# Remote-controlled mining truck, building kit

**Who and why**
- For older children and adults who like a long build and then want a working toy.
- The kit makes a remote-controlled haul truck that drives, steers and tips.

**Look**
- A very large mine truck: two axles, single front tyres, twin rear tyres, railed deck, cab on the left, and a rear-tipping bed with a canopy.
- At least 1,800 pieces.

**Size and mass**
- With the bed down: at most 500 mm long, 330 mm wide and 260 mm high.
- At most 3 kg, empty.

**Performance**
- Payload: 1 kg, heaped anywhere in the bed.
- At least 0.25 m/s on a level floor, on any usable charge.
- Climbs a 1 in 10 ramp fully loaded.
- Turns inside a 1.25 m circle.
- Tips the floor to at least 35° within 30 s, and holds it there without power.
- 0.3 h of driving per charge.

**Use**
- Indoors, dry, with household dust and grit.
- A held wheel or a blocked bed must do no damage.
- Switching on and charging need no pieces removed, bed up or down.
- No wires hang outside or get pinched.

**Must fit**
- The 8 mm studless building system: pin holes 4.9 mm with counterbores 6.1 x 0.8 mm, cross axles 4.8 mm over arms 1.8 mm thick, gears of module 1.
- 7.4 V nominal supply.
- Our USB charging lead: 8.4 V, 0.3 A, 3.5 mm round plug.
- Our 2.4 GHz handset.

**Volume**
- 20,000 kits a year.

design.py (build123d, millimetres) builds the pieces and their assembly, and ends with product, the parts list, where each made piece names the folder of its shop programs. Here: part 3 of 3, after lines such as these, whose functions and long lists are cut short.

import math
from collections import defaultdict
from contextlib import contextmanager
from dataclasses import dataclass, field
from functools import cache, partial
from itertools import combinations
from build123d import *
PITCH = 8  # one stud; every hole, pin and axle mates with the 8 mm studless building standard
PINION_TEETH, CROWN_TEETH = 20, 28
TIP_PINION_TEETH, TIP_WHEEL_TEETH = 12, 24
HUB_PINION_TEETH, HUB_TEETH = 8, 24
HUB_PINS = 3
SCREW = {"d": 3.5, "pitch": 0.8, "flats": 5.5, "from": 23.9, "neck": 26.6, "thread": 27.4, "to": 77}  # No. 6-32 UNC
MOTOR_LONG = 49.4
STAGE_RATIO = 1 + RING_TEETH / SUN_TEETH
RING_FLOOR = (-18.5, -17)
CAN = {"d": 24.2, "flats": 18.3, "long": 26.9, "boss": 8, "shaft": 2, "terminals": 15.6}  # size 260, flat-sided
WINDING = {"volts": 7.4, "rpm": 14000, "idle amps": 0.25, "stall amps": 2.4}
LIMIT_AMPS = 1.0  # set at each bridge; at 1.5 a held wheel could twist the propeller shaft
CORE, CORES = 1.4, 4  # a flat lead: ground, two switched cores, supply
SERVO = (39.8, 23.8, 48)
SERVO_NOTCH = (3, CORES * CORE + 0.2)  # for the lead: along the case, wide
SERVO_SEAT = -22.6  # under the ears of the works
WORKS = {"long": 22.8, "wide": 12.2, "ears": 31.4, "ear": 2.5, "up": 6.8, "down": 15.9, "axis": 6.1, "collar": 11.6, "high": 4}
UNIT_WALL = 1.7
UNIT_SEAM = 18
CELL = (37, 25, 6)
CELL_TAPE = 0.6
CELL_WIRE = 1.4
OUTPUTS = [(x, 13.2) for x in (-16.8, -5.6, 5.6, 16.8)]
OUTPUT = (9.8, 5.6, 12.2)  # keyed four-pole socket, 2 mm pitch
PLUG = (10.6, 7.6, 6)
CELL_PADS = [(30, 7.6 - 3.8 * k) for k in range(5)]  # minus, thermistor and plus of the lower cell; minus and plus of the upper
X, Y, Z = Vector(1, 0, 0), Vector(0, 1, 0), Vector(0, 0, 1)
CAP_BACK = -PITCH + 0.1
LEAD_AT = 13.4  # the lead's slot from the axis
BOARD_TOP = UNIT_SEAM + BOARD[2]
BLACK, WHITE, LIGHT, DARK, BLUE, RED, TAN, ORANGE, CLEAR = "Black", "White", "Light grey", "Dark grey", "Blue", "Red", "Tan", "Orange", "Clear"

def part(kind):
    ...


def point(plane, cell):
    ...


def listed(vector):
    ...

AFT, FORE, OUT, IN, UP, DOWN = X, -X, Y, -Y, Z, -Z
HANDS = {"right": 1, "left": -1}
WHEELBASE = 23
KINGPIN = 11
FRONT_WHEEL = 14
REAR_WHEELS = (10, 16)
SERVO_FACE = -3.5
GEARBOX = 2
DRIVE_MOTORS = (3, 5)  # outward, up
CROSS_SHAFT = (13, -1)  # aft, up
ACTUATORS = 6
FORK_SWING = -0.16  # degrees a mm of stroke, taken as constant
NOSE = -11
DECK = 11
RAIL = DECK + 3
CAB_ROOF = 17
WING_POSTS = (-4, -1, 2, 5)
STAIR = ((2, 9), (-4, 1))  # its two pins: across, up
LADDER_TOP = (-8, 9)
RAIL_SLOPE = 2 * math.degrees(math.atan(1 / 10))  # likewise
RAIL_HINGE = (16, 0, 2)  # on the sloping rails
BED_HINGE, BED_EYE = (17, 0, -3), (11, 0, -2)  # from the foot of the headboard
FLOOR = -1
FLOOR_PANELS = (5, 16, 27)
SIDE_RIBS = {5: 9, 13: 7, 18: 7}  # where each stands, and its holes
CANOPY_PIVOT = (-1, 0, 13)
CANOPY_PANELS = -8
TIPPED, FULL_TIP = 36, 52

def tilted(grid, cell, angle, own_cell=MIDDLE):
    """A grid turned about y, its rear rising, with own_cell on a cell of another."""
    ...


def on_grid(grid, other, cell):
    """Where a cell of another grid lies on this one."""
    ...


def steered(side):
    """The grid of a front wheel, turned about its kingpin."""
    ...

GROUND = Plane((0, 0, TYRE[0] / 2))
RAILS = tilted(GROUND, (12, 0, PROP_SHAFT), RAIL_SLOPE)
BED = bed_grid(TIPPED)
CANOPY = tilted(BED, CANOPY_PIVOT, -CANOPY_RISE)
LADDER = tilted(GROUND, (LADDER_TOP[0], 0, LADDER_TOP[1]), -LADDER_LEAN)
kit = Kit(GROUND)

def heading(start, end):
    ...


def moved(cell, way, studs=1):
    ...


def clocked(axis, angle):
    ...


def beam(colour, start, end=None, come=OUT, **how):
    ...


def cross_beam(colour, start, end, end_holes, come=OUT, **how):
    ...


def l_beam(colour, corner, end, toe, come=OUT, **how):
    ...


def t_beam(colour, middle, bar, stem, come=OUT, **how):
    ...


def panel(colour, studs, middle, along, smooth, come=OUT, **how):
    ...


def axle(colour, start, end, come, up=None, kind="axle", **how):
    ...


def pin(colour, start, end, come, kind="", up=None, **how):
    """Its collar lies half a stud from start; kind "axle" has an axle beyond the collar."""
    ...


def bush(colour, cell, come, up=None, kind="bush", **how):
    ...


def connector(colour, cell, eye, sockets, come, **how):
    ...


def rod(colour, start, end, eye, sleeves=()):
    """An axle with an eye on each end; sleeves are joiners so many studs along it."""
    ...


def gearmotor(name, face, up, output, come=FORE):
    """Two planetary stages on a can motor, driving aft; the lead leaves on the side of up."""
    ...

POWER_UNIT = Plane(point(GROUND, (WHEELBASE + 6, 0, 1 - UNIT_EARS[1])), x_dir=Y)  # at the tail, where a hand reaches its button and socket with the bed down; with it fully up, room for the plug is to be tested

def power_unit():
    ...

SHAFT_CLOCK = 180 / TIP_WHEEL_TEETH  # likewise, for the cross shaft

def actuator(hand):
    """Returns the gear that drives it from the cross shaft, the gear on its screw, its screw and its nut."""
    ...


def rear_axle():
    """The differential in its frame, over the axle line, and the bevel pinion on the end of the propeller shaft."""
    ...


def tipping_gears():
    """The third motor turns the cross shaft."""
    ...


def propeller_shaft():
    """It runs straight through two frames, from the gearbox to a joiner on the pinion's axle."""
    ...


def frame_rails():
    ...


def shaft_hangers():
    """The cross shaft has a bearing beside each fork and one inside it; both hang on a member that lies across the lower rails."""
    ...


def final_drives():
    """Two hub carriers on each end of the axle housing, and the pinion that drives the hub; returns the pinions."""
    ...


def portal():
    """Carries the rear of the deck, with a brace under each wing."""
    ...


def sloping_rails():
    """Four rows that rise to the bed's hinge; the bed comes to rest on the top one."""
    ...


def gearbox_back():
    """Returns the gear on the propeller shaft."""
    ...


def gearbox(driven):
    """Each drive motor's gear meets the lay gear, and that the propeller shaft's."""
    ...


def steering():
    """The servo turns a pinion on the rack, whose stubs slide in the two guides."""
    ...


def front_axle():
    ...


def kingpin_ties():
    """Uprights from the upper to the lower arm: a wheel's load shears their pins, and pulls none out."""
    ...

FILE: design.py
def wheel(centre, come):
    """All chevrons point the same way round."""
    rim = kit.put("", "rim", centre, AFT, OUT, come)
    tyre = kit.put("", "tyre", centre, FORE, OUT * kit.side, come)
    kit.join(rim, tyre, "press")
    return tyre


def wheels(pinions):
    """Returns the tyres."""
    tyres = []
    for hand in kit.sides():
        with kit.using(grid=steered(kit.side)), kit.using(body=kit.joint(f"{hand} front wheel", f"{hand} knuckle", (0, KINGPIN, 0), Y)):
            with kit.group(f"{hand} front wheel", OUT):
                tyres.append(wheel((0, FRONT_WHEEL, 0), OUT))
                axle(LIGHT, (0, FRONT_WHEEL, 0), (0, KINGPIN - 1, 0), OUT, kind="stop axle")
            bush(LIGHT, (0, KINGPIN - 1, 0), IN, then=(1.2, AFT.rotate(Axis.Y, 30)))
    inner, outer = REAR_WHEELS
    ties = [moved((WHEELBASE, 0, 0), AFT.rotate(Axis.Y, 120 * k)) for k in range(3)]
    for hand in kit.sides():
        with kit.using(body=f"{hand} rear wheels"):
            with kit.group(f"{hand} rear wheels", OUT):
                tyres.append(wheel((WHEELBASE, outer, 0), OUT))
                axle(BLACK, (WHEELBASE, inner + 3, 0), (WHEELBASE, outer, 0), IN)
                bush(LIGHT, (WHEELBASE, inner + 2.5, 0), IN, kind="joiner")
                for tie in ties:
                    axle(LIGHT, moved(tie, OUT, inner + 2), moved(tie, OUT, outer + 1), OUT)
                    bush(LIGHT, moved(tie, OUT, outer + 1), OUT)
                    bush(LIGHT, moved(tie, OUT, inner + 1.5), IN, kind="joiner")
                    pin(BLUE, moved(tie, OUT, inner), moved(tie, OUT, inner + 1), IN, "axle")
                tyres.append(wheel((WHEELBASE, inner, 0), IN))
                flange = (WHEELBASE, inner - 1, 0)
                hub = kit.put("", "wheel hub", flange, AFT, OUT, IN, pins=[moved(flange, AFT.rotate(Axis.Y, (k + 0.5) * 360 / HUB_PINS)) for k in range(HUB_PINS)])
        if hand == "left":
            kit.couple(pinions[hand], hub, -HUB_TEETH / HUB_PINION_TEETH)
        else:
            kit.couple(hub, pinions[hand], -HUB_PINION_TEETH / HUB_TEETH)
    return tyres


# ---------------------------------------------------------------- nose
NOSE_POSTS = [  # colour, aft, from, to, and the rows that it is pinned to
    (DARK, -10, -1, 5, (0, 4)),
    (DARK, -8, 2, 10, (2, 6, 10)),
    (DARK, -6, 5, 10, (5, 9)),
    (DARK, -5, 2, 10, (2, 4, 7)),
    (DARK, -4, 2, 10, (4, 8, 10)),
    (DARK, -3, 5, 10, (5, 9)),
    (DARK, -2, 5, 10, (6, 10)),
    (DARK, -1, 5, 10, (5, 7)),
    (LIGHT, 0, 7, 10, (8, 10)),
]
KNEE_RUNG = -6
HANDRAIL_TOP, KNEE = (LADDER_TOP[0], 10, RAIL), on_grid(GROUND, LADDER, (-2, 10, KNEE_RUNG))


def lamp(colour, cell, come, beside):
    kit.put(colour, "lamp", moved(cell, come, 0.5), come, come.cross(beside) * kit.side, come)


def bumper():
    for _ in kit.sides():
        beam(DARK, (-9, 5, -2), (-1, 5, -2))
        cross_beam(LIGHT, (NOSE, 6, -2), (-5, 6, -2), UP)
        beam(LIGHT, (-7, 6, -3), (-3, 6, -3), DOWN)
    beam(WHITE, (NOSE, -7, -1), (NOSE, 7, -1), UP)
    for hand in kit.sides():
        cross_beam(LIGHT, (NOSE, 1, -2), (NOSE, 5, -2), UP, DOWN)
        beam(LIGHT, (NOSE - 1, 2, -2), (NOSE - 1, 8 if hand == "left" else 7, -2), FORE)
        for out, colour in ((7, ORANGE), (5, CLEAR), (3, CLEAR)):
            lamp(colour, (NOSE - 1, out, -2), FORE, IN)


def grille():
    beam(DARK, (NOSE, 6, 0), (-8, 6, 0))
    with kit.group("grille", IN):
        for across in range(5, -6, -1):
            slat = ((NOSE + 1, across, 0), (NOSE + 1, across, DECK - 1))
            cross_beam(DARK, *slat, OUT, IN) if across in (STAIR[0][0], STAIR[1][0]) else beam(DARK, *slat, IN)
    beam(DARK, (NOSE, -6, 0), (-8, -6, 0), IN)


def nose_sides():
    """Rows inside and posts outside, round the two drive motors."""
    under = DECK - 1
    for _ in kit.sides():
        beam(DARK, (-7, 6, -1), (-7, 6, 1))
        beam(LIGHT, (-3, 6, -2), (-3, 6, 2))
        for up, start, end in ((2, -10, -4), (4, -10, -4), (5, -10, 0), (6, -10, 0), (7, NOSE, -1), (8, -10, 4)):
            beam(DARK, (start, 6, up), (end, 6, up))
        beam(LIGHT, (-9, 6, 9), (5, 6, 9))
        cross_beam(LIGHT, (NOSE, 6, under), (3, 6, under), UP)
        cross_beam(DARK, (-9, 7, 6), (-9, 7, under), AFT)
        beam(LIGHT, (-10, 7, 6), (-10, 7, under), FORE)
        beam(WHITE, (NOSE, 7, 0), (NOSE, 7, under), pins=[(NOSE, 7, 0), (NOSE, 7, 7)])
        beam(DARK, (NOSE, 6, 1), (NOSE, 6, 6), IN, then=(1.2, FORE), pins=[(NOSE, 6, 1), (NOSE, 6, 3)])
        for colour, up in ((WHITE, 1), (LIGHT, -1)):
            beam(colour, (-9, 7, up), (-3, 7, up), pins=[(-7, 7, up), (-3, 7, up)])
        for colour, aft, low, high, pinned in NOSE_POSTS:
            beam(colour, (aft, 7, low), (aft, 7, high), pins=[(aft, 7, up) for up in pinned])
        lamp(CLEAR, (-6, 7, 6), OUT, FORE)
        lamp(ORANGE, (-5, 7, 6), OUT, AFT)
        pin(BLACK, (-6, 7, 8), (-6, 9, 8), OUT, "axle")
        for out in (8, 9):  # air cleaner
            kit.put(DARK, "drum", (-6, out, 8), UP, OUT, OUT)


def side_ladders():
    """Five rungs between two stringers; a handrail rises from the fourth to the wing's rail."""
    rungs = range(0, -10, -2)
    for hand in kit.sides():
        with kit.using(grid=LADDER):
            beam(LIGHT, (0, 8, 0), (0, 8, -4))
            l_beam(LIGHT, (0, 8, -8), (0, 8, -5), (1, 8, -8))
            for down in rungs:
                beam(LIGHT, (0, 9, down), (-2 if down == KNEE_RUNG else -1, 9, down), pins=[(0, 9, down)])
        down, long = heading(HANDRAIL_TOP, KNEE), math.dist(HANDRAIL_TOP, KNEE)
        first, foot = moved(HANDRAIL_TOP, down, 1 + long % 1 / 2), moved(KNEE, OUT)
        axle(LIGHT, first, moved(first, down, int(long) - 2), down, OUT)
        connector(LIGHT, KNEE, OUT, [-down], down)
        pin(LIGHT, foot, moved(KNEE, IN), OUT)
        with kit.using(grid=LADDER), kit.group(f"{hand} stringer", OUT, blue=[(0, 10, down) for down in rungs]):
            beam(LIGHT, (0, 10, -2), (0, 10, -10))
            beam(LIGHT, (0, 9, -10), come=IN)
        with kit.group(f"{hand} grab rail", OUT):
            connector(LIGHT, foot, OUT, [DOWN], OUT)
            axle(LIGHT, moved(foot, DOWN), moved(foot, DOWN, 6), DOWN)
            bush(LIGHT, moved(foot, DOWN, 2), DOWN)
            bush(LIGHT, moved(foot, DOWN, 5.5), DOWN, kind="joiner")


def stair():
    """Across the grille, from a short ladder on the left up to the deck on the right."""
    top, foot = ((NOSE, *cell) for cell in STAIR)
    down = heading(top, foot)
    beam(DARK, moved(top, down, -1), moved(foot, down), FORE)
    for studs in range(-1, 10, 2):
        hole = moved(top, down, studs)
        pin(BLUE, hole, moved(hole, FORE, 2), FORE, "axle")
        bush(LIGHT, moved(hole, FORE, 1.5), FORE, kind="joiner")
    with kit.using(side=HANDS["left"]):
        front, lean = NOSE - 2, IN.rotate(Axis.X, -30)
        pin(BLACK, (front, 8, -2), (NOSE, 8, -2), FORE)
        beam(LIGHT, (NOSE, 8, -2), (NOSE, 8, 4), AFT, then=(1.2, OUT))
        for up in (0, 4):
            beam(LIGHT, (NOSE - 1, 8, up), moved((NOSE - 1, 8, up), lean), FORE, blue=[(NOSE - 1, 8, up)])
        beam(LIGHT, (front, 8, -2), come=FORE)
        beam(LIGHT, (NOSE - 1, 8, 2), (NOSE - 1, 5, 2), FORE)
        beam(LIGHT, (NOSE - 1, -4, RAIL), come=FORE)
        eyes = [(front, -4, RAIL), (front, 5, 2)]
        with kit.group("stair rail", FORE, pins=eyes):
            rod(LIGHT, *eyes, FORE, sleeves=(5.5, 7.5))
        with kit.group("stair foot", FORE, pins=[(front, 8, 2)]):
            connector(LIGHT, (front, 8, 2), FORE, [DOWN, IN], FORE)
            axle(LIGHT, (front, 7, 2), (front, 6, 2), IN)
            bush(LIGHT, (front, 6, 2), IN)
            axle(LIGHT, (front, 8, 1), (front, 8, 0), DOWN)
            connector(LIGHT, (front, 8, -1), FORE, [UP, IN], DOWN)
            axle(LIGHT, (front, 7, -1), (front, 5, -1), IN)
            bush(LIGHT, (front, 6, -1), IN)
            with kit.group("stair post", IN):
                connector(LIGHT, (front, 4, -1), FORE, [UP, OUT], IN)
                axle(LIGHT, (front, 4, 0), (front, 4, 1), UP)
                bush(LIGHT, (front, 4, 0.75), UP, kind="half bush")


# ---------------------------------------------------------------- deck
def deck():
    with kit.group("deck", UP):
        panel(WHITE, 5, (-5, 0, DECK), AFT, UP)
        for _ in kit.sides():
            beam(WHITE, (-10, 3, DECK), (4, 3, DECK))
            for out in (4, 5):
                beam(WHITE, (-10, out, DECK))
                cross_beam(WHITE, (-9, out, DECK), (5, out, DECK), UP)
            cross_beam(WHITE, (-10, 6, DECK), (4, 6, DECK), OUT)
            beam(WHITE, (-10, 7, DECK), (4, 7, DECK), pins=[(4, 7, DECK)], blue=[(-10, 7, DECK)])
            panel(LIGHT, 5, (-2, 10, DECK), AFT, UP)
            beam(LIGHT, (-7, 13, DECK), (7, 13, DECK))
            for aft in WING_POSTS:
                kit.put(LIGHT, "cross block", (aft - 1, 14, DECK), AFT, OUT, OUT)
            for start, end in ((-7, -6), (-3, -3), (0, 0), (3, 3), (6, 7)):
                beam(LIGHT, (start, 14, DECK), (end, 14, DECK))
            beam(LIGHT, (-7, 15, DECK), (7, 15, DECK), pins=[(aft, 15, DECK) for aft in (-5, 3, 7)])
    beam(WHITE, (NOSE, -7, DECK), (NOSE, 7, DECK), UP)


def cabinets():
    for up in range(DECK + 1, CAB_ROOF + 1):
        beam(BLACK if up == CAB_ROOF else WHITE, (-1, -5, up), (-1, 0, up), UP)
    top = RAIL
    with kit.group("locker", UP):
        for up in range(DECK + 1, top):
            beam(WHITE, (-2, 10, up), (4, 10, up), UP)
        cross_beam(WHITE, (-2, 10, top), (4, 10, top), UP, UP)
        for out in (11, 12):
            beam(WHITE, (-2, out, top), (4, out, top))


def cab():
    sill, rake = DECK + 1, DOWN.rotate(Axis.Y, 11)

    def pillars(out, **colours):
        for aft in (-3, 1):
            beam(BLACK, (aft, out, sill), (aft, out, CAB_ROOF), IN, **{word: [(aft, out, CAB_ROOF)] for word in colours})
        beam(BLACK, (-2, out, CAB_ROOF), (0, out, CAB_ROOF), IN, **{word: [(aft, out, CAB_ROOF) for aft in (-2, 0)] for word in colours})
        top = (-4, out, CAB_ROOF)
        connector(BLACK, top, OUT, [rake], IN, pins=[top])
        axle(BLACK, moved(top, rake), moved(top, rake, 5), rake, OUT)
        bush(BLACK, moved(top, rake, 3.5), rake, OUT, "joiner")

    with kit.using(side=HANDS["left"]), kit.group("cab", UP):
        beam(BLACK, (-4, 12, CAB_ROOF), (1, 12, CAB_ROOF))
        pillars(11, blue=True)
        cross_beam(BLACK, (-3, 10, sill), (3, 10, sill), OUT, IN)
        beam(BLACK, (3, 11, sill), (3, 11, CAB_ROOF - 1))
        beam(BLACK, (-3, 12, sill), (1, 12, sill), pins=[(-3, 12, sill), (1, 12, sill)])
        kit.put(BLACK, "fairing", (2, 12, sill), AFT, OUT, OUT, pins=[(3, 12, sill), (3, 12, sill + 2)])
        for out in (10, 9, 8):
            beam(BLACK, (-4, out, CAB_ROOF), (2, out, CAB_ROOF), IN)
            beam(BLACK, (3, out, sill + (out == 10)), (3, out, CAB_ROOF - 1), IN)
        for out in (9, 8):
            l_beam(DARK, (1, out, sill), (-2, out, sill), (1, out, sill + 1), IN)  # seat
        pillars(7)
        beam(BLACK, (3, 7, sill), (3, 7, CAB_ROOF - 1), IN)
        beam(BLACK, (-4, 6, CAB_ROOF), (2, 6, CAB_ROOF), IN)
        beam(BLACK, (-3, 6, sill), (3, 6, sill), IN)


def corner_post(aft, out):
    pin(LIGHT, (aft, out, DECK), (aft, out, DECK + 1), UP, "axle")
    bush(LIGHT, (aft, out, DECK + 1.5), UP, kind="joiner")
    pin(LIGHT, (aft, out, RAIL), (aft, out, RAIL - 1), UP, "axle")


def wing_rails():
    front, post = HANDRAIL_TOP[0], HANDRAIL_TOP[1] + 1
    for hand in kit.sides():
        for aft in WING_POSTS:
            pin(LIGHT, (aft, 14, RAIL), (aft, 14, DECK), UP, "axle")
        with kit.group(f"{hand} wing rail", UP):
            connector(LIGHT, (front, 14, RAIL), UP, [AFT, IN], UP)
            axle(LIGHT, (front + 1, 14, RAIL), (WING_POSTS[0] - 1, 14, RAIL), AFT)
            bush(LIGHT, (front + 2, 14, RAIL), AFT)
            for aft in WING_POSTS:
                if aft != WING_POSTS[0]:
                    axle(LIGHT, (aft - 2, 14, RAIL), (aft - 1, 14, RAIL), AFT)
                connector(LIGHT, (aft, 14, RAIL), UP, [FORE, IN if aft == WING_POSTS[-1] else AFT], AFT)
            axle(LIGHT, (WING_POSTS[-1], 13, RAIL), (WING_POSTS[-1], 12, RAIL), IN)
            bush(LIGHT, (WING_POSTS[-1], 11.5, RAIL), IN, kind="joiner")
            axle(LIGHT, (front, 13, RAIL), HANDRAIL_TOP, IN)
            bush(LIGHT, (front, 12, RAIL), IN)
            connector(LIGHT, (front, post, RAIL), OUT, [DOWN], IN)
            connector(LIGHT, HANDRAIL_TOP, OUT, [heading(HANDRAIL_TOP, KNEE)], IN)
        with kit.group(f"{hand} wing front", DOWN):
            connector(LIGHT, (front, post, DECK), UP, [OUT], OUT)
            axle(LIGHT, (front, 12, DECK), (front, 13, DECK), OUT)
            connector(LIGHT, (front, 14, DECK), UP, [OUT, IN], OUT)
            corner_post(front, 14)
            pin(LIGHT, (front, post, DECK), (front, post, RAIL - 1), UP, "axle")
            for colour, up in ((LIGHT, 0.75), (RED, 1.25)):
                bush(colour, (front, post, DECK + up), UP, kind="half bush")


def front_rail():
    with kit.group("landing", UP):
        beam(LIGHT, (NOSE, 8, DECK), (NOSE, 14, DECK), UP)
        beam(LIGHT, (NOSE, 5, DECK + 1), (NOSE, 9, DECK + 1), UP)
    for across in (-7, 14):
        corner_post(NOSE, across)
    for across, foot in ((2, DECK), (6, DECK + 1), (11, DECK)):
        pin(LIGHT, (NOSE, across, foot), (NOSE, across, RAIL - 1), UP, "axle")
    with kit.group("front rail", UP):
        connector(LIGHT, (NOSE, -7, RAIL), UP, [OUT, AFT], UP)
        axle(LIGHT, (NOSE + 1, -7, RAIL), (NOSE + 2, -7, RAIL), AFT)
        connector(LIGHT, (NOSE + 3, -7, RAIL), OUT, [FORE], AFT)
        with kit.group("rail foot", OUT):
            connector(LIGHT, (NOSE + 3, -6, RAIL), OUT, [DOWN], OUT)
            axle(LIGHT, (NOSE + 3, -6, RAIL - 1), (NOSE + 3, -6, DECK + 1), DOWN)
            bush(LIGHT, (NOSE + 3, -6, DECK + 1), DOWN)
        for across in (-4, -1):
            axle(LIGHT, (NOSE, across - 2, RAIL), (NOSE, across - 1, RAIL), OUT)
            connector(LIGHT, (NOSE, across, RAIL), UP, [OUT, IN], OUT)
            pin(LIGHT, (NOSE, across, RAIL), (NOSE, across, DECK), DOWN, "axle")
        axle(LIGHT, (NOSE, 0, RAIL), (NOSE, 3, RAIL), OUT)
        bush(LIGHT, (NOSE, 1, RAIL), OUT)
        connector(LIGHT, (NOSE, 2, RAIL), OUT, [DOWN], OUT)
        connector(LIGHT, (NOSE, 4, RAIL), FORE, [OUT, IN], OUT)
        axle(LIGHT, (NOSE, 5, RAIL), (NOSE, 13, RAIL), OUT)
        connector(LIGHT, (NOSE, 6, RAIL), OUT, [DOWN], OUT)
        for across in (7.5, 9.5):
            bush(LIGHT, (NOSE, across, RAIL), OUT, kind="joiner")
        connector(LIGHT, (NOSE, 11, RAIL), OUT, [DOWN], OUT)
        bush(LIGHT, (NOSE, 12, RAIL), OUT)
        connector(LIGHT, (NOSE, 14, RAIL), UP, [IN, AFT], OUT)
        axle(LIGHT, (NOSE + 1, 14, RAIL), (NOSE + 2, 14, RAIL), AFT)
        bush(LIGHT, (NOSE + 2, 14, RAIL), AFT)


# ---------------------------------------------------------------- bed, on its own grid: x along the floor from the headboard
STRUT_FOOT, STRUT_HEAD = CANOPY_PIVOT[2] - 3, -2  # up the headboard, along the canopy
SIDE_POSTS = {5: 10, 13: 8, 18: 6, 28: 4}  # where each stands, and its top hole
TOP_RAIL, TOP_RAIL_LONG = (1, 0, 12), 28
TAIL_POST, TAIL_POST_LONG = (30, 0, 1), 5


def row(colour, out, up, *ends, come=OUT):
    return [beam(colour, (start, out, up), (end, out, up), come) for start, end in ends]


def floor_strip(out):
    with kit.group(f"floor strip {out * kit.side}", OUT):
        return [panel(WHITE, 5, (aft, out, FLOOR), AFT, DOWN, AFT) for aft in FLOOR_PANELS]


def bracket(out, corner, way, toe=DOWN):
    l_beam(BLACK, (corner, out, FLOOR), moved((corner, out, FLOOR), way, 3), moved((corner, out, FLOOR), toe))


def head_rib():
    """It carries the canopy's pivot, and a strut under the canopy."""
    beam(BLACK, (-1, 5, FLOOR), (-1, 5, CANOPY_PIVOT[2]))
    beam(BLACK, (-1, 6, STRUT_FOOT), on_grid(BED, CANOPY, (STRUT_HEAD, 6, 0)))
    with kit.using(grid=CANOPY):
        beam(WHITE, (0, 6, 0))


def headboard_top(start, end):
    for colour, up in ((WHITE, 11), (BLACK, 12)):
        beam(colour, (0, start, up), (0, end, up), UP)


def canopy_rows(start, end):
    for aft in (-2, -1, 0):
        beam(WHITE, (aft, start, 0), (aft, end, 0), AFT)


def bed_middle():
    """Floor, headboard and canopy between the two ribs; returns the floor's panels."""
    panels = floor_strip(0)
    for _ in kit.sides():
        row(WHITE, 3, FLOOR, (0, 8), (16, 17), (18, 32))
        cross_beam(WHITE, (9, 3, FLOOR), (15, 3, FLOOR), OUT)
        bracket(4, -1, AFT, UP)
        row(WHITE, 4, FLOOR, (3, 11), (12, 26), (27, 32))
    head_rib()
    with kit.group("headboard", IN):
        panel(WHITE, 5, (0, 0, 5), UP, FORE)
        for _ in kit.sides():
            beam(WHITE, (0, 3, 0), (0, 3, 10))
            beam(WHITE, (0, 4, 0), (0, 4, 6))
            l_beam(WHITE, (0, 4, 10), (0, 4, 7), (-1, 4, 10))
        headboard_top(-4, 4)
    with kit.using(grid=CANOPY), kit.group("canopy", IN):
        panel(WHITE, 3, (CANOPY_PANELS, 0, 0), AFT, DOWN)
        for _ in kit.sides():
            panel(WHITE, 3, (CANOPY_PANELS, 3, 0), AFT, DOWN)
            beam(WHITE, (-14, 5, 0), (STRUT_HEAD, 5, 0))
        canopy_rows(-4, 4)
    with kit.using(side=HANDS["left"]):
        head_rib()
    return panels


def bed_floor():
    """One half, from the rib outward."""
    hinge, eye, tail = BED_HINGE[0], BED_EYE[0], max(SIDE_POSTS) - 2
    for corner, way in ((0, AFT), (4, AFT), (eye, FORE), (22, AFT)):
        bracket(5, corner, way)
    l_beam(BLACK, (hinge, 5, FLOOR), (hinge + 4, 5, FLOOR), (hinge, 5, BED_HINGE[2]))
    row(WHITE, 5, FLOOR, (12, 16), (26, 32))
    for start, end, feet in ((-1, 13, (0, 4)), (hinge, tail - 1, (hinge, 22))):  # sills; the front one rests on the frame
        beam(BLACK, (start, 4, FLOOR - 1), (end, 4, FLOOR - 1), IN, then=(2.5, DOWN), pins=[(aft, 4, FLOOR - 1) for aft in feet])
    kit.put(BLACK, "cross block", (eye + 1, 3, FLOOR - 1), FORE, UP, DOWN)
    bracket(6, -1, AFT, UP)
    row(WHITE, 6, FLOOR, (3, 17))
    cross_beam(WHITE, (18, 6, FLOOR), (32, 6, FLOOR), UP)
    row(WHITE, 7, FLOOR, (0, 3), (4, 7), (12, 26), (27, 32))
    bracket(7, eye, FORE)
    floor_strip(10)
    beam(BLACK, (-1, 7, FLOOR), (-1, 9, FLOOR), FORE, blue=[(-1, out, FLOOR) for out in (8, 9)])
    row(WHITE, 13, FLOOR, (0, 3), (7, 11), (15, 16), (20, 26), (30, 32))
    for aft in SIDE_POSTS:
        t_beam(WHITE, (aft, 13, FLOOR), AFT, UP)
    cross_beam(BLACK, (tail, 4, FLOOR - 1), (tail, 14, FLOOR - 1), UP, DOWN)

def headboard_wing(hand):
    with kit.group(f"{hand} headboard", OUT):
        beam(WHITE, (0, 5, 0), (0, 5, 10))
        panel(WHITE, 5, (0, 8, 5), UP, FORE)
        panel(WHITE, 3, (0, 12, 5), UP, FORE)
        headboard_top(5, 13)


def canopy_wing(hand):
    with kit.using(grid=CANOPY):
        kit.put(BLACK, "cross block", (-13, 6, 0), FORE, OUT, OUT)
        row(WHITE, 6, 0, (-12, -4), (-3, -3))
        row(WHITE, 7, 0, (-14, 0))
        with kit.group(f"{hand} canopy", OUT):
            for out in (9, 12):
                panel(WHITE, 3, (CANOPY_PANELS, out, 0), AFT, DOWN)
            canopy_rows(8, 13)
        row(WHITE, 14, 0, (-14, 0))
        kit.put(BLACK, "cross block", (-13, 15, 0), FORE, OUT, OUT)
        row(BLACK, 15, 0, (-12, -2))


def planks():
    """Four bays on the side's bottom rail, with a smooth strip under them."""
    row(BLACK, 15, 0, (7, 21))
    for start, end, end_holes in ((6, 12, OUT), (14, 16, UP), (19, 27, OUT)):
        cross_beam(WHITE, (start, 14, 0), (end, 14, 0), end_holes, IN)
    beam(WHITE, (17, 14, 0), come=IN)
    row(BLACK, 15, 0, (0, 6), (22, 30))
    cross_beam(WHITE, (2, 14, 0), (4, 14, 0), OUT, IN)
    for start, ends in ((2, [4] * 9), (6, [12] * 8), (14, [17] * 7), (19, [27] * 4 + [25, 21])):
        for up, end in enumerate(ends, 1):
            beam(WHITE, (start, 14, up), (end, 14, up), UP)
    cross_beam(WHITE, (2, 14, STRUT_FOOT), (4, 14, STRUT_FOOT), OUT, UP)
    for start, end, pinned in ((1, 13, (3, 9)), (14, 28, (14, 22))):
        beam(WHITE, (start, 14, FLOOR), (end, 14, FLOOR), DOWN, pins=[(aft, 14, FLOOR) for aft in pinned])


def bed_side(hand):
    """Planks between ribs, under a rail that falls to the tail; and the stay of the canopy's corner."""
    reach = Vector(TAIL_POST) - Vector(TOP_RAIL)
    fall = math.degrees(math.atan2(reach.Z, reach.X) + math.acos((TOP_RAIL_LONG**2 + reach.length**2 - TAIL_POST_LONG**2) / (2 * TOP_RAIL_LONG * reach.length)))
    top_rail = tilted(BED, TOP_RAIL, fall)
    with kit.group(f"{hand} side", OUT):
        planks()
        for aft, top in SIDE_POSTS.items():
            beam(WHITE, (aft, 14, 0), (aft, 14, top), IN, blue=[(aft, 14, 0)])
        beam(WHITE, (29, 14, 0), (29, 14, 4), IN)
        t_beam(BLACK, (TAIL_POST[0], 14, FLOOR), AFT, UP, IN)
        for aft, top in ((0, CANOPY_PIVOT[2] + 1), (1, TOP_RAIL[2])):
            beam(BLACK, (aft, 14, 0), (aft, 14, top), IN)
            beam(BLACK, (aft, 15, 1), (aft, 15, 9), blue=[(aft, 15, 1)], pins=[(aft, 15, 9)])
        for aft, holes in SIDE_RIBS.items():
            beam(BLACK, (aft, 15, 1), (aft, 15, holes), pins=[(aft, 15, 2), (aft, 15, holes - 1)])
        beam(BLACK, (13, 15, 8))
        beam(BLACK, (2, 15, STRUT_FOOT), (5, 15, STRUT_FOOT), pins=[(2, 15, STRUT_FOOT), (4, 15, STRUT_FOOT)], blue=[(5, 15, STRUT_FOOT)])
        with kit.using(grid=top_rail), kit.group(f"{hand} top rail", OUT):
            row(BLACK, 15, 0, (9, 21))
            row(BLACK, 14, 0, (1, 13), (14, TOP_RAIL_LONG), come=IN)
            row(BLACK, 15, 0, (0, 8), (22, TOP_RAIL_LONG - 1))
        foot, head = moved(TAIL_POST, OUT, 15), on_grid(BED, top_rail, (TOP_RAIL_LONG, 15, 0))
        beam(BLACK, foot, head, pins=[head], blue=[foot])
        for start, end in ((2, 12), (13, 27)):
            with kit.using(grid=top_rail), kit.group(f"{hand} lining {start}", IN):
                cross_beam(WHITE, (start, 13, 0), (end, 13, 0), UP)
                for down in (-1, -2):
                    beam(WHITE, (start, 13, down), (end, 13, down), DOWN)
    eyes = (TOP_RAIL[0], 15, STRUT_FOOT), on_grid(BED, CANOPY, (-1, 15, 0))
    with kit.group(f"{hand} stay", OUT, blue=eyes):
        rod(BLACK, *eyes, OUT)


def bed_battens():
    """Across the back of the headboard and the top of the canopy."""
    for up in (2, 8):
        beam(WHITE, (1, -7, up), (1, 7, up), AFT)
        for _ in kit.sides():
            beam(WHITE, (1, 8, up), (1, 12, up), AFT)
            beam(WHITE, (2, 5, up), (2, 11, up), AFT)
    beam(WHITE, (1, 12, 4), (1, 12, 6), AFT, pins=[(1, 12, up) for up in (4, 5, 6)])
    with kit.using(grid=CANOPY):
        for middle, outer in ((-9, -11), (-5, -5)):
            beam(WHITE, (middle, -7, 1), (middle, 7, 1), UP, pins=[(middle, across, 1) for across in (-3, 0, 3)])
            for _ in kit.sides():
                beam(WHITE, (outer, 9, 1), (outer, 14, 1), UP)


def canopy_edge():
    with kit.using(grid=CANOPY):
        for _ in kit.sides():
            for out in (6, 15):
                pin(BLUE, (-14, out, 1), (-14, out, 0), UP, "axle")
        beam(BLACK, (-14, -6, 1), (-14, 6, 1), UP)
        for _ in kit.sides():
            beam(BLACK, (-14, 7, 1), (-14, 15, 1), UP)
            beam(BLACK, (-14, 3, 2), (-14, 15, 2), UP)
        beam(BLACK, (-14, -2, 2), (-14, 2, 2), UP)
        for hand in kit.sides():
            with kit.group(f"{hand} canopy edge", UP):
                cross_beam(BLACK, (-11, 14, 2), (-1, 14, 2), UP)
                row(WHITE, 14, 1, (-10, -6), (-4, -1), come=DOWN)
                row(BLACK, 15, 2, (-13, 1))


def bed():
    """Returns the floor's panels."""
    with kit.using(grid=BED, body=kit.joint("bed", "frame", on_grid(GROUND, RAILS, moved(RAIL_HINGE, OUT, 4)), Y, range=[-TIPPED, FULL_TIP - TIPPED])):
        with kit.group("bed floor", UP.rotate(Axis.Y, RAIL_SLOPE - TIPPED)):  # lowered plumb onto its hinge; the rest is built on it there
            panels = bed_middle()
            for _ in kit.sides():
                bed_floor()
        axle(BLACK, moved(BED_HINGE, IN, 5.5), moved(BED_HINGE, OUT, 5.5), IN)
        for _ in kit.sides():
            bush(RED, moved(BED_HINGE, OUT, 5.75), OUT, kind="half bush")
            axle(DARK, moved(BED_EYE, OUT, ACTUATORS + 1), moved(BED_EYE, OUT, 3), OUT, kind="stop axle")
        for hand in kit.sides():
            headboard_wing(hand)
            canopy_wing(hand)
        bed_battens()
        for hand in kit.sides():
            bed_side(hand)
        canopy_edge()
    return panels


def tipping_actuators():
    """Both take their drive from the cross shaft, so they stay in step."""
    ratio = -1 - FORK_SWING * SCREW["pitch"] / 360  # the forks swing a little about the shaft as it turns
    for hand in HANDS:
        driver, driven, screw, nut = actuator(hand)
        if hand == "left":
            kit.couple(screw, nut, -360 / SCREW["pitch"])
            kit.couple(driver, driven, ratio)
        else:
            kit.couple(driven, driver, 1 / ratio)
            kit.couple(nut, screw, -SCREW["pitch"] / 360)
    for _ in kit.sides():
        with kit.using(body="cross shaft"):
            bush(RED, (CROSS_SHAFT[0], ACTUATORS + 1.75, CROSS_SHAFT[1]), OUT, clocked(OUT, SHAFT_CLOCK), "half bush")


def build_truck():
    """Puts every piece in its order; returns the copies that the product names."""
    named = {}
    rear_axle()
    named["tipping motor"] = tipping_gears()
    propeller_shaft()
    frame_rails()
    pinions = final_drives()
    power_unit()
    portal()
    sloping_rails()
    shaft_hangers()
    driven = gearbox_back()
    named["servo"] = steering()
    front_axle()
    gearbox(driven)
    for hand, side in HANDS.items():
        named[f"{hand} motor"] = gearmotor(f"{hand} motor", (GEARBOX - 1.5, side * DRIVE_MOTORS[0], DRIVE_MOTORS[1]), UP, f"{hand} motor shaft")
    bumper()
    grille()
    nose_sides()
    deck()
    cabinets()
    cab()
    wing_rails()
    front_rail()
    stair()
    side_ladders()
    tipping_actuators()
    named["floor"] = bed()
    named["tyres"] = wheels(pinions)
    kingpin_ties()
    kit.fit_pins()
    kit.find_joins()
    return named


# ================================================================ leads, in studs
LEAD_LANE = 0.8  # from one lead to the next, between the rails


def cable(points, d, finish, first=None):
    headings = [first or points[1] - points[0], *(after - before for before, after in zip(points, points[2:])), points[-1] - points[-2]]
    return {"d": d, "finish": finish, "through": [["frame", listed(at), listed(way.normalized())] for at, way in zip(points, headings)]}


def lead(output, way, grid, tails):
    """A cable for each core: from a plug of the power unit over the differential, forward between the rails, on through these cells, and along its tail (mm on grid) to its terminal."""
    plug = POWER_UNIT.from_local_coords((*OUTPUTS[output], BOARD_TOP + OUTPUT[2] + PLUG[2]))
    aft, across, up = GROUND.to_local_coords(plug) / PITCH
    lane = (output - (len(OUTPUTS) - 1) / 2) * LEAD_LANE
    cells = [(aft, across, up), (aft - 0.3, across, up + 0.7), (aft - 1.4, 0.85 * across, up + 0.9), (WHEELBASE, lane, 4.4), (WHEELBASE - 4, lane, 3.3), (9, lane, 3.3), *way]
    middle = [point(GROUND, cell) for cell in cells]
    twist = [Y] * (len(cells) - 3) + [(Y * (3 - k) + grid.x_dir * k) for k in (1, 2, 3)]  # over its last cells it turns to lie as its entry does
    along = [(after - before).normalized() for before, after in zip([middle[0] - Z, *middle], [*middle[1:], grid.from_local_coords(tails[0][0])])]
    wide = [Y] + [(flat - ahead * flat.dot(ahead)).normalized() for flat, ahead in zip(twist[1:], along[1:])]
    cores = []  # a lead is flat, of four cores; only those that carry current are drawn
    for k, tail in enumerate(tails):
        aside = (k - (len(tails) - 1) / 2) * CORE
        cores.append(cable([at + flat * aside for at, flat in zip(middle, wide)] + [grid.from_local_coords(at) for at in tail], CORE, "black rubber", Z))
    return cores


def motor_lead(output, way, face, up):
    behind = RING_FLOOR[0] - CAN["long"] - 1.2
    way_in = [(CORE / 2, LEAD_AT, -1 - MOTOR_LONG), (CORE / 2, LEAD_AT, behind), (2.5, 11.6, behind + 0.4), (5, 9.9, behind + 0.2), (7, 6, behind), (CAN["terminals"] / 2, 1.2, behind)]
    tails = [[(side * x, y, z) for x, y, z in way_in] for side in (-1, 1)]
    return lead(output, way, Plane(point(GROUND, face), x_dir=up.cross(AFT), z_dir=AFT), tails)


def servo_lead(output, way):
    notch, wall, works = CAP_BACK - CORE / 2, SERVO[1] / 2, WORKS["wide"] / 2
    way_in = [(wall + 3, notch), (wall - 1.4, notch), (wall - 3.2, notch - 3), (wall - 3, SERVO_SEAT - 6), (works, SERVO_SEAT - 10)]
    tails = [[(SERVO_NOTCH[0] + (k - (CORES - 1) / 2) * CORE, y, z) for y, z in way_in] for k in range(CORES)]
    return lead(output, way, Plane(point(GROUND, (SERVO_FACE, 0, 1)), x_dir=UP, z_dir=AFT), tails)


def cell_wires():
    """In the power unit, in millimetres: from the end of the cells up to the board. The two meet on its middle pads, and the thermistor lies between them."""
    lower, upper = (UNIT_WALL + layer * (CELL_TAPE + CELL[2]) - CELL[2] / 2 for layer in (1, 2))
    wires = []
    for (x, y), up, finish in zip(CELL_PADS, (lower, lower, lower, upper, upper), ("black", "white", "red", "black", "red")):
        way = [(CELL[0] / 2, y, up), (x - 4.5, y, up), (x, y, up + 4.5), (x, y, UNIT_SEAM)]
        wires.append(cable([POWER_UNIT.from_local_coords(at) for at in way], CELL_WIRE, f"{finish} rubber"))
    return wires


def leads():
    out, up = DRIVE_MOTORS
    face = GEARBOX - 1.5
    back, slot = face - MOTOR_LONG / PITCH, up + LEAD_AT / PITCH
    way = [(6.5, -1.2, 4.6), (4.2, -1.6, 8), (1, -2.6, 8.7), (back, -4, 8.7), (back - 2, -3.9, 7), (back - 2.2, -3.2, 3.6), (back - 1.6, -2.7, 1.9), (back - 0.4, -2.6, 1.4), (SERVO_FACE - 1.6, -2.5, 1.4)]
    cores = servo_lead(0, way)
    for output, side in enumerate((-1, 1), 1):
        way = [(6.5, side * 0.4, 4.6), (4.2, side * 0.6, 7.8), (1, side * 1.4, 8.2), (back + 0.5, side * out, 8.1), (back - 0.8, side * out, 7.6), (back - 0.7, side * out, slot + 0.1)]
        cores += motor_lead(output, way, (face, side * out, up), UP)
    way = [(7.4, 1.3, 3.9), (5.4, 2.8, 4), (3.6, 3, 3.3), (2.4, 3, 2.3), (1.7, 2.9, 0.9), (1.1, 2.4, -0.4), (1.4, LEAD_AT / PITCH, -1)]
    return cores + motor_lead(3, way, (CROSS_SHAFT[0] - 4.5, 0, CROSS_SHAFT[1]), OUT)


if __name__ == "__main__":
    named = build_truck()
    assembly = Compound(children=[
        *[place * part("beam 1") for place in kit.places("Black beam 1")],  # Black beam 1
        *[place * part("beam 1") for place in kit.places("Dark grey beam 1")],  # Dark grey beam 1
        *[place * part("beam 1") for place in kit.places("Light grey beam 1")],  # Light grey beam 1
        *[place * part("beam 1") for place in kit.places("White beam 1")],  # White beam 1
        *[place * part("beam 2") for place in kit.places("Dark grey beam 2")],  # Dark grey beam 2
        *[place * part("beam 2") for place in kit.places("Light grey beam 2")],  # Light grey beam 2
        *[place * part("beam 2") for place in kit.places("Red beam 2")],  # Red beam 2
        *[place * part("beam 2") for place in kit.places("White beam 2")],  # White beam 2
        *[place * part("beam 3") for place in kit.places("Black beam 3")],  # Black beam 3
        *[place * part("beam 3") for place in kit.places("Dark grey beam 3")],  # Dark grey beam 3
        *[place * part("beam 3") for place in kit.places("Light grey beam 3")],  # Light grey beam 3
        *[place * part("beam 3") for place in kit.places("White beam 3")],  # White beam 3
        *[place * part("beam 4") for place in kit.places("Black beam 4")],  # Black beam 4
        *[place * part("beam 4") for place in kit.places("Dark grey beam 4")],  # Dark grey beam 4
        *[place * part("beam 4") for place in kit.places("Light grey beam 4")],  # Light grey beam 4
        *[place * part("beam 4") for place in kit.places("White beam 4")],  # White beam 4
        *[place * part("beam 5") for place in kit.places("Black beam 5")],  # Black beam 5
        *[place * part("beam 5") for place in kit.places("Dark grey beam 5")],  # Dark grey beam 5
        *[place * part("beam 5") for place in kit.places("Light grey beam 5")],  # Light grey beam 5
        *[place * part("beam 5") for place in kit.places("White beam 5")],  # White beam 5
        *[place * part("beam 6") for place in kit.places("Black beam 6")],  # Black beam 6
        *[place * part("beam 6") for place in kit.places("Dark grey beam 6")],  # Dark grey beam 6
        *[place * part("beam 6") for place in kit.places("Light grey beam 6")],  # Light grey beam 6
        *[place * part("beam 6") for place in kit.places("White beam 6")],  # White beam 6
        *[place * part("beam 7") for place in kit.places("Black beam 7")],  # Black beam 7
        *[place * part("beam 7") for place in kit.places("Dark grey beam 7")],  # Dark grey beam 7
        *[place * part("beam 7") for place in kit.places("Light grey beam 7")],  # Light grey beam 7
        *[place * part("beam 7") for place in kit.places("White beam 7")],  # White beam 7
        *[place * part("beam 9") for place in kit.places("Black beam 9")],  # Black beam 9
        *[place * part("beam 9") for place in kit.places("Dark grey beam 9")],  # Dark grey beam 9
        *[place * part("beam 9") for place in kit.places("Light grey beam 9")],  # Light grey beam 9
        *[place * part("beam 9") for place in kit.places("White beam 9")],  # White beam 9
        *[place * part("beam 11") for place in kit.places("Black beam 11")],  # Black beam 11
        *[place * part("beam 11") for place in kit.places("Dark grey beam 11")],  # Dark grey beam 11
        *[place * part("beam 11") for place in kit.places("White beam 11")],  # White beam 11
        *[place * part("beam 13") for place in kit.places("Black beam 13")],  # Black beam 13
        *[place * part("beam 13") for place in kit.places("Dark grey beam 13")],  # Dark grey beam 13
        *[place * part("beam 13") for place in kit.places("Light grey beam 13")],  # Light grey beam 13
        *[place * part("beam 13") for place in kit.places("White beam 13")],  # White beam 13
        *[place * part("beam 15") for place in kit.places("Black beam 15")],  # Black beam 15
        *[place * part("beam 15") for place in kit.places("Dark grey beam 15")],  # Dark grey beam 15
        *[place * part("beam 15") for place in kit.places("Light grey beam 15")],  # Light grey beam 15
        *[place * part("beam 15") for place in kit.places("White beam 15")],  # White beam 15
        *[place * part("cross beam 3") for place in kit.places("Dark grey cross beam 3")],  # Dark grey cross beam 3
        *[place * part("cross beam 3") for place in kit.places("White cross beam 3")],  # White cross beam 3
        *[place * part("cross beam 5") for place in kit.places("Dark grey cross beam 5")],  # Dark grey cross beam 5
        *[place * part("cross beam 5") for place in kit.places("Light grey cross beam 5")],  # Light grey cross beam 5
        *[place * part("cross beam 7") for place in kit.places("Black cross beam 7")],  # Black cross beam 7
        *[place * part("cross beam 7") for place in kit.places("Dark grey cross beam 7")],  # Dark grey cross beam 7
        *[place * part("cross beam 7") for place in kit.places("Light grey cross beam 7")],  # Light grey cross beam 7
        *[place * part("cross beam 7") for place in kit.places("Red cross beam 7")],  # Red cross beam 7
        *[place * part("cross beam 7") for place in kit.places("White cross beam 7")],  # White cross beam 7
        *[place * part("cross beam 9") for place in kit.places("Dark grey cross beam 9")],  # Dark grey cross beam 9
        *[place * part("cross beam 9") for place in kit.places("White cross beam 9")],  # White cross beam 9
        *[place * part("cross beam 11") for place in kit.places("Black cross beam 11")],  # Black cross beam 11
        *[place * part("cross beam 11") for place in kit.places("Dark grey cross beam 11")],  # Dark grey cross beam 11
        *[place * part("cross beam 11") for place in kit.places("White cross beam 11")],  # White cross beam 11
        *[place * part("cross beam 15") for place in kit.places("Light grey cross beam 15")],  # Light grey cross beam 15
        *[place * part("cross beam 15") for place in kit.places("White cross beam 15")],  # White cross beam 15
        *[place * part("L beam 4x2") for place in kit.places("Black L beam 4x2")],  # Black L beam 4x2
        *[place * part("L beam 4x2") for place in kit.places("Dark grey L beam 4x2")],  # Dark grey L beam 4x2
        *[place * part("L beam 4x2") for place in kit.places("Light grey L beam 4x2")],  # Light grey L beam 4x2
        *[place * part("L beam 4x2") for place in kit.places("Red L beam 4x2")],  # Red L beam 4x2
        *[place * part("L beam 4x2") for place in kit.places("White L beam 4x2")],  # White L beam 4x2
        *[place * part("L beam 5x3") for place in kit.places("Black L beam 5x3")],  # Black L beam 5x3
        *[place * part("L beam 5x3") for place in kit.places("Dark grey L beam 5x3")],  # Dark grey L beam 5x3
        *[place * part("L beam 5x3") for place in kit.places("Red L beam 5x3")],  # Red L beam 5x3
        *[place * part("panel 3") for place in kit.places("White panel 3")],  # White panel 3
        *[place * part("panel 5") for place in kit.places("Light grey panel 5")],  # Light grey panel 5
        *[place * part("panel 5") for place in kit.places("White panel 5")],  # White panel 5
        *[place * part("axle 2") for place in kit.places("Light grey axle 2")],  # Light grey axle 2
        *[place * part("axle 3") for place in kit.places("Black axle 3")],  # Black axle 3
        *[place * part("axle 3") for place in kit.places("Light grey axle 3")],  # Light grey axle 3
        *[place * part("axle 4") for place in kit.places("Black axle 4")],  # Black axle 4
        *[place * part("axle 4") for place in kit.places("Light grey axle 4")],  # Light grey axle 4
        *[place * part("axle 5") for place in kit.places("Black axle 5")],  # Black axle 5
        *[place * part("axle 5") for place in kit.places("Light grey axle 5")],  # Light grey axle 5
        *[place * part("axle 6") for place in kit.places("Light grey axle 6")],  # Light grey axle 6
        *[place * part("axle 8") for place in kit.places("Black axle 8")],  # Black axle 8
        *[place * part("axle 9") for place in kit.places("Light grey axle 9")],  # Light grey axle 9
        *[place * part("axle 12") for place in kit.places("Black axle 12")],  # Black axle 12
        *[place * part("axle 14") for place in kit.places("Light grey axle 14")],  # Light grey axle 14
        *[place * part("axle 16") for place in kit.places("Black axle 16")],  # Black axle 16
        *[place * part("stop axle 5") for place in kit.places("Dark grey stop axle 5")],  # Dark grey stop axle 5
        *[place * part("stop axle 5") for place in kit.places("Light grey stop axle 5")],  # Light grey stop axle 5
        *[place * part("stop axle 10") for place in kit.places("Black stop axle 10")],  # Black stop axle 10
        *[place * part("axle pin 2") for place in kit.places("Blue axle pin 2")],  # Blue axle pin 2
        *[place * part("axle pin 2") for place in kit.places("Light grey axle pin 2")],  # Light grey axle pin 2
        *[place * part("axle pin 3") for place in kit.places("Black axle pin 3")],  # Black axle pin 3
        *[place * part("axle pin 3") for place in kit.places("Blue axle pin 3")],  # Blue axle pin 3
        *[place * part("axle pin 3") for place in kit.places("Light grey axle pin 3")],  # Light grey axle pin 3
        *[place * part("axle pin 3") for place in kit.places("Tan axle pin 3")],  # Tan axle pin 3
        *[place * part("axle pin 4") for place in kit.places("Light grey axle pin 4")],  # Light grey axle pin 4
        *[place * part("end connector") for place in kit.places("Black end connector")],  # Black end connector
        *[place * part("end connector") for place in kit.places("Light grey end connector")],  # Light grey end connector
        *[place * part("straight connector") for place in kit.places("Light grey straight connector")],  # Light grey straight connector
        *[place * part("elbow connector") for place in kit.places("Light grey elbow connector")],  # Light grey elbow connector
        *[place * part("gear 12") for place in kit.places("Black gear 12")],  # Black gear 12
        *[place * part("gear 24") for place in kit.places("Dark grey gear 24")],  # Dark grey gear 24
        *[place * part("T beam") for place in kit.places("Black T beam")],  # Black T beam
        *[place * part("T beam") for place in kit.places("Dark grey T beam")],  # Dark grey T beam
        *[place * part("T beam") for place in kit.places("White T beam")],  # White T beam
        *[place * part("frame") for place in kit.places("Light grey frame")],  # Light grey frame
        *[place * part("fairing") for place in kit.places("Black fairing")],  # Black fairing
        *[place * part("pin") for place in kit.places("Black pin")],  # Black pin
        *[place * part("pin") for place in kit.places("Blue pin")],  # Blue pin
        *[place * part("long pin") for place in kit.places("Black long pin")],  # Black long pin
        *[place * part("long pin") for place in kit.places("Blue long pin")],  # Blue long pin
        *[place * part("long pin") for place in kit.places("Light grey long pin")],  # Light grey long pin
        *[place * part("drum") for place in kit.places("Dark grey drum")],  # Dark grey drum
        *[place * part("lamp") for place in kit.places("Clear lamp")],  # Clear lamp
        *[place * part("lamp") for place in kit.places("Orange lamp")],  # Orange lamp
        *[place * part("bush") for place in kit.places("Light grey bush")],  # Light grey bush
        *[place * part("half bush") for place in kit.places("Light grey half bush")],  # Light grey half bush
        *[place * part("half bush") for place in kit.places("Red half bush")],  # Red half bush
        *[place * part("joiner") for place in kit.places("Black joiner")],  # Black joiner
        *[place * part("joiner") for place in kit.places("Light grey joiner")],  # Light grey joiner
        *[place * part("cross block") for place in kit.places("Black cross block")],  # Black cross block
        *[place * part("cross block") for place in kit.places("Light grey cross block")],  # Light grey cross block
        *[place * part("bevel gear") for place in kit.places("Bevel gear")],  # Bevel gear
        *[place * part("spider gear") for place in kit.places("Spider gear")],  # Spider gear
        *[place * part("bevel pinion") for place in kit.places("Bevel pinion")],  # Bevel pinion
        *[place * part("differential") for place in kit.places("Differential")],  # Differential
        *[place * part("hub pinion") for place in kit.places("Hub pinion")],  # Hub pinion
        *[place * part("wheel hub") for place in kit.places("Wheel hub")],  # Wheel hub
        *[place * part("hub carrier") for place in kit.places("Hub carrier")],  # Hub carrier
        *[place * part("tipping pinion") for place in kit.places("Tipping pinion")],  # Tipping pinion
        *[place * part("tipping wheel") for place in kit.places("Tipping wheel")],  # Tipping wheel
        *[place * part("rack") for place in kit.places("Rack")],  # Rack
        *[place * part("knuckle") for place in kit.places("Knuckle")],  # Knuckle
        *[place * part("rim") for place in kit.places("Rim")],  # Rim
        *[place * part("tyre") for place in kit.places("Tyre")],  # Tyre
        *[place * part("actuator fork") for place in kit.places("Actuator fork")],  # Actuator fork
        *[place * part("actuator barrel") for place in kit.places("Actuator barrel")],  # Actuator barrel
        *[place * part("actuator clutch") for place in kit.places("Actuator clutch")],  # Actuator clutch
        *[place * part("actuator screw") for place in kit.places("Actuator screw")],  # Actuator screw
        *[place * part("actuator retainer") for place in kit.places("Actuator retainer")],  # Actuator retainer
        *[place * part("actuator nut") for place in kit.places("Actuator nut")],  # Actuator nut
        *[place * part("actuator rod") for place in kit.places("Actuator rod")],  # Actuator rod
        *[place * part("actuator eye") for place in kit.places("Actuator eye")],  # Actuator eye
        *[place * part("thrust washer") for place in kit.places("Thrust washer")],  # Thrust washer
        *[place * part("eye pin") for place in kit.places("Eye pin")],  # Eye pin
        *[place * part("motor grommet") for place in kit.places("Motor grommet")],  # Motor grommet
        *[place * part("motor cap") for place in kit.places("Motor cap")],  # Motor cap
        *[place * part("motor shell") for place in kit.places("Motor shell")],  # Motor shell
        *[place * part("motor ring") for place in kit.places("Motor ring")],  # Motor ring
        *[place * part("motor carrier") for place in kit.places("Motor carrier")],  # Motor carrier
        *[place * part("motor output") for place in kit.places("Motor output")],  # Motor output
        *[place * part("motor planet") for place in kit.places("Motor planet")],  # Motor planet
        *[place * part("motor sun") for place in kit.places("Motor sun")],  # Motor sun
        *[place * part("can motor") for place in kit.places("Can motor")],  # Can motor
        *[place * part("can motor shaft") for place in kit.places("Can motor shaft")],  # Can motor shaft
        *[place * part("servo cap") for place in kit.places("Servo cap")],  # Servo cap
        *[place * part("servo shell") for place in kit.places("Servo shell")],  # Servo shell
        *[place * part("servo socket") for place in kit.places("Servo socket")],  # Servo socket
        *[place * part("servo works") for place in kit.places("Servo works")],  # Servo works
        *[place * part("servo spline") for place in kit.places("Servo spline")],  # Servo spline
        *[place * part("unit base") for place in kit.places("Unit base")],  # Unit base
        *[place * part("unit lid") for place in kit.places("Unit lid")],  # Unit lid
        *[place * part("control board") for place in kit.places("Control board")],  # Control board
        *[place * part("cell") for place in kit.places("Cell")],  # Cell
        *[place * part("cell tape") for place in kit.places("Cell tape")],  # Cell tape
        *[place * part("output socket") for place in kit.places("Output socket")],  # Output socket
        *[place * part("plug") for place in kit.places("Plug")],  # Plug
        *[place * part("power switch") for place in kit.places("Power switch")],  # Power switch
        *[place * part("charging socket") for place in kit.places("Charging socket")],  # Charging socket
        *[place * part("tapping screw") for place in kit.places("Tapping screw")],  # Tapping screw
    ])

    volts, idle, stalled = (WINDING[word] for word in ("volts", "idle amps", "stall amps"))
    per_amp = volts * (1 - idle / stalled) / (WINDING["rpm"] * math.pi / 30)  # N m at the can's shaft
    stall = per_amp * (stalled - idle) * STAGE_RATIO**2 * 0.7  # N m at a gearmotor's socket
    free = WINDING["rpm"] * 6 / STAGE_RATIO**2  # degrees a second
    final, losses = CROWN_TEETH / PINION_TEETH * HUB_TEETH / HUB_PINION_TEETH, 0.5  # four meshes and their dry bearings
    rated, peak = 0.3, (LIMIT_AMPS - idle) / (stalled - idle)  # shares of the stall torque
    stroke, lock = (next(joint["range"] for joint in kit.joints if joint["name"] == name) for name in ("left actuator", "steering"))
    product = {
        "name": "RC building-block mining truck",
        "yearly": 20000,
        "pieces": kit.pieces(),
        "bodies": kit.bodies(),
        "joins": kit.joins,
        "joints": kit.joints,
        "loops": kit.loops,
        "couples": kit.couples,
        "drives": [
            {"joint": "left rear wheels", "by": named["left motor"], "rated": round(2 * rated * stall * final * losses, 2), "peak": round(2 * peak * stall * final * losses, 2), "speed": round(free / final)},
            {"joint": "steering", "by": named["servo"], "rated": 0.1, "peak": 0.2, "speed": 500},
            {"joint": "left actuator", "by": named["tipping motor"], "rated": 75, "peak": 120, "speed": round(free * TIP_PINION_TEETH / TIP_WHEEL_TEETH * SCREW["pitch"] / 360, 1)},
        ],
        "tools": [{"on": named["floor"][0].name, "at": listed(point(BED, (12, 0, 1))), "payload_kg": 1}],
        "carries": [{"on": [copy.name for copy in named["floor"]], "newtons": 10}],
        "rolls": {"along": listed(FORE), "wheels": [[tyre.body, tyre.name] for tyre in named["tyres"]], "driven_by": "left rear wheels"},
        # Rail VBAT: two cells in series on J5, 7.4 V, 3.8 A at most; through the resettable fuse F1 and the transistor Q1, which the push switch SW1 works and which cuts all drives.
        # Rail AUX: from VBAT through the resettable fuse F2, 1 A, to the supply pole of the four sockets, which are rated 2 A.
        # Charging: 8.4 V, 0.3 A, from the charger in the kit's USB lead at J6, through the resettable fuse F3 (0.5 A), the diode D2 and the transistor Q2; that lead and the handset are left out
        # The lead wakes U2, which turns Q2 on only if it reads under 8.7 V there and 0 to 45 C at the thermistor. U7 balances the cells at their middle pads, and turns Q2 off at 4.3 V on either.
        # Rail +3V3: U1 from VBAT, 30 mA, for the radio controller U2 and the status lamp D1. U2 stops the drives while the lead is in, and when the cells fall to 6.4 V.
        # The sockets J1 to J4 are wired alike, each to a bridge (U3 to U6, 3.7 A, limited to 1.0 A), so a swapped plug only swaps two channels.
        # Steering servo, 0.8 A: AUX and the two switched cores of J1, lead 1.  Left drive motor: J2, lead 2.  Right drive motor: J3, lead 3.  Tipping motor: J4, lead 4.
        # The servo's potentiometer is the only sensor of motion; there is no brake (the screws lock themselves, and hold the bed), and no lead crosses a joint.
        "cables": leads() + cell_wires(),
        "order": kit.order(kit.steps),
        "show": [
            {"move": {"left actuator": stroke[0]}, "seconds": 1.5},
            {"move": {"left actuator": stroke[0], "left rear wheels": -240, "steering": lock[0]}, "seconds": 1},
            {"move": {"left actuator": stroke[0], "left rear wheels": -480, "steering": lock[1]}, "seconds": 1},
            {"move": {"left actuator": stroke[0], "left rear wheels": 0, "steering": 0}, "seconds": 1},
            {"move": {"left actuator": stroke[1]}, "seconds": 2},
        ],
        "spec": {"grams": 2700, "volts": 7.4, "run_hours": 0.3},
    }
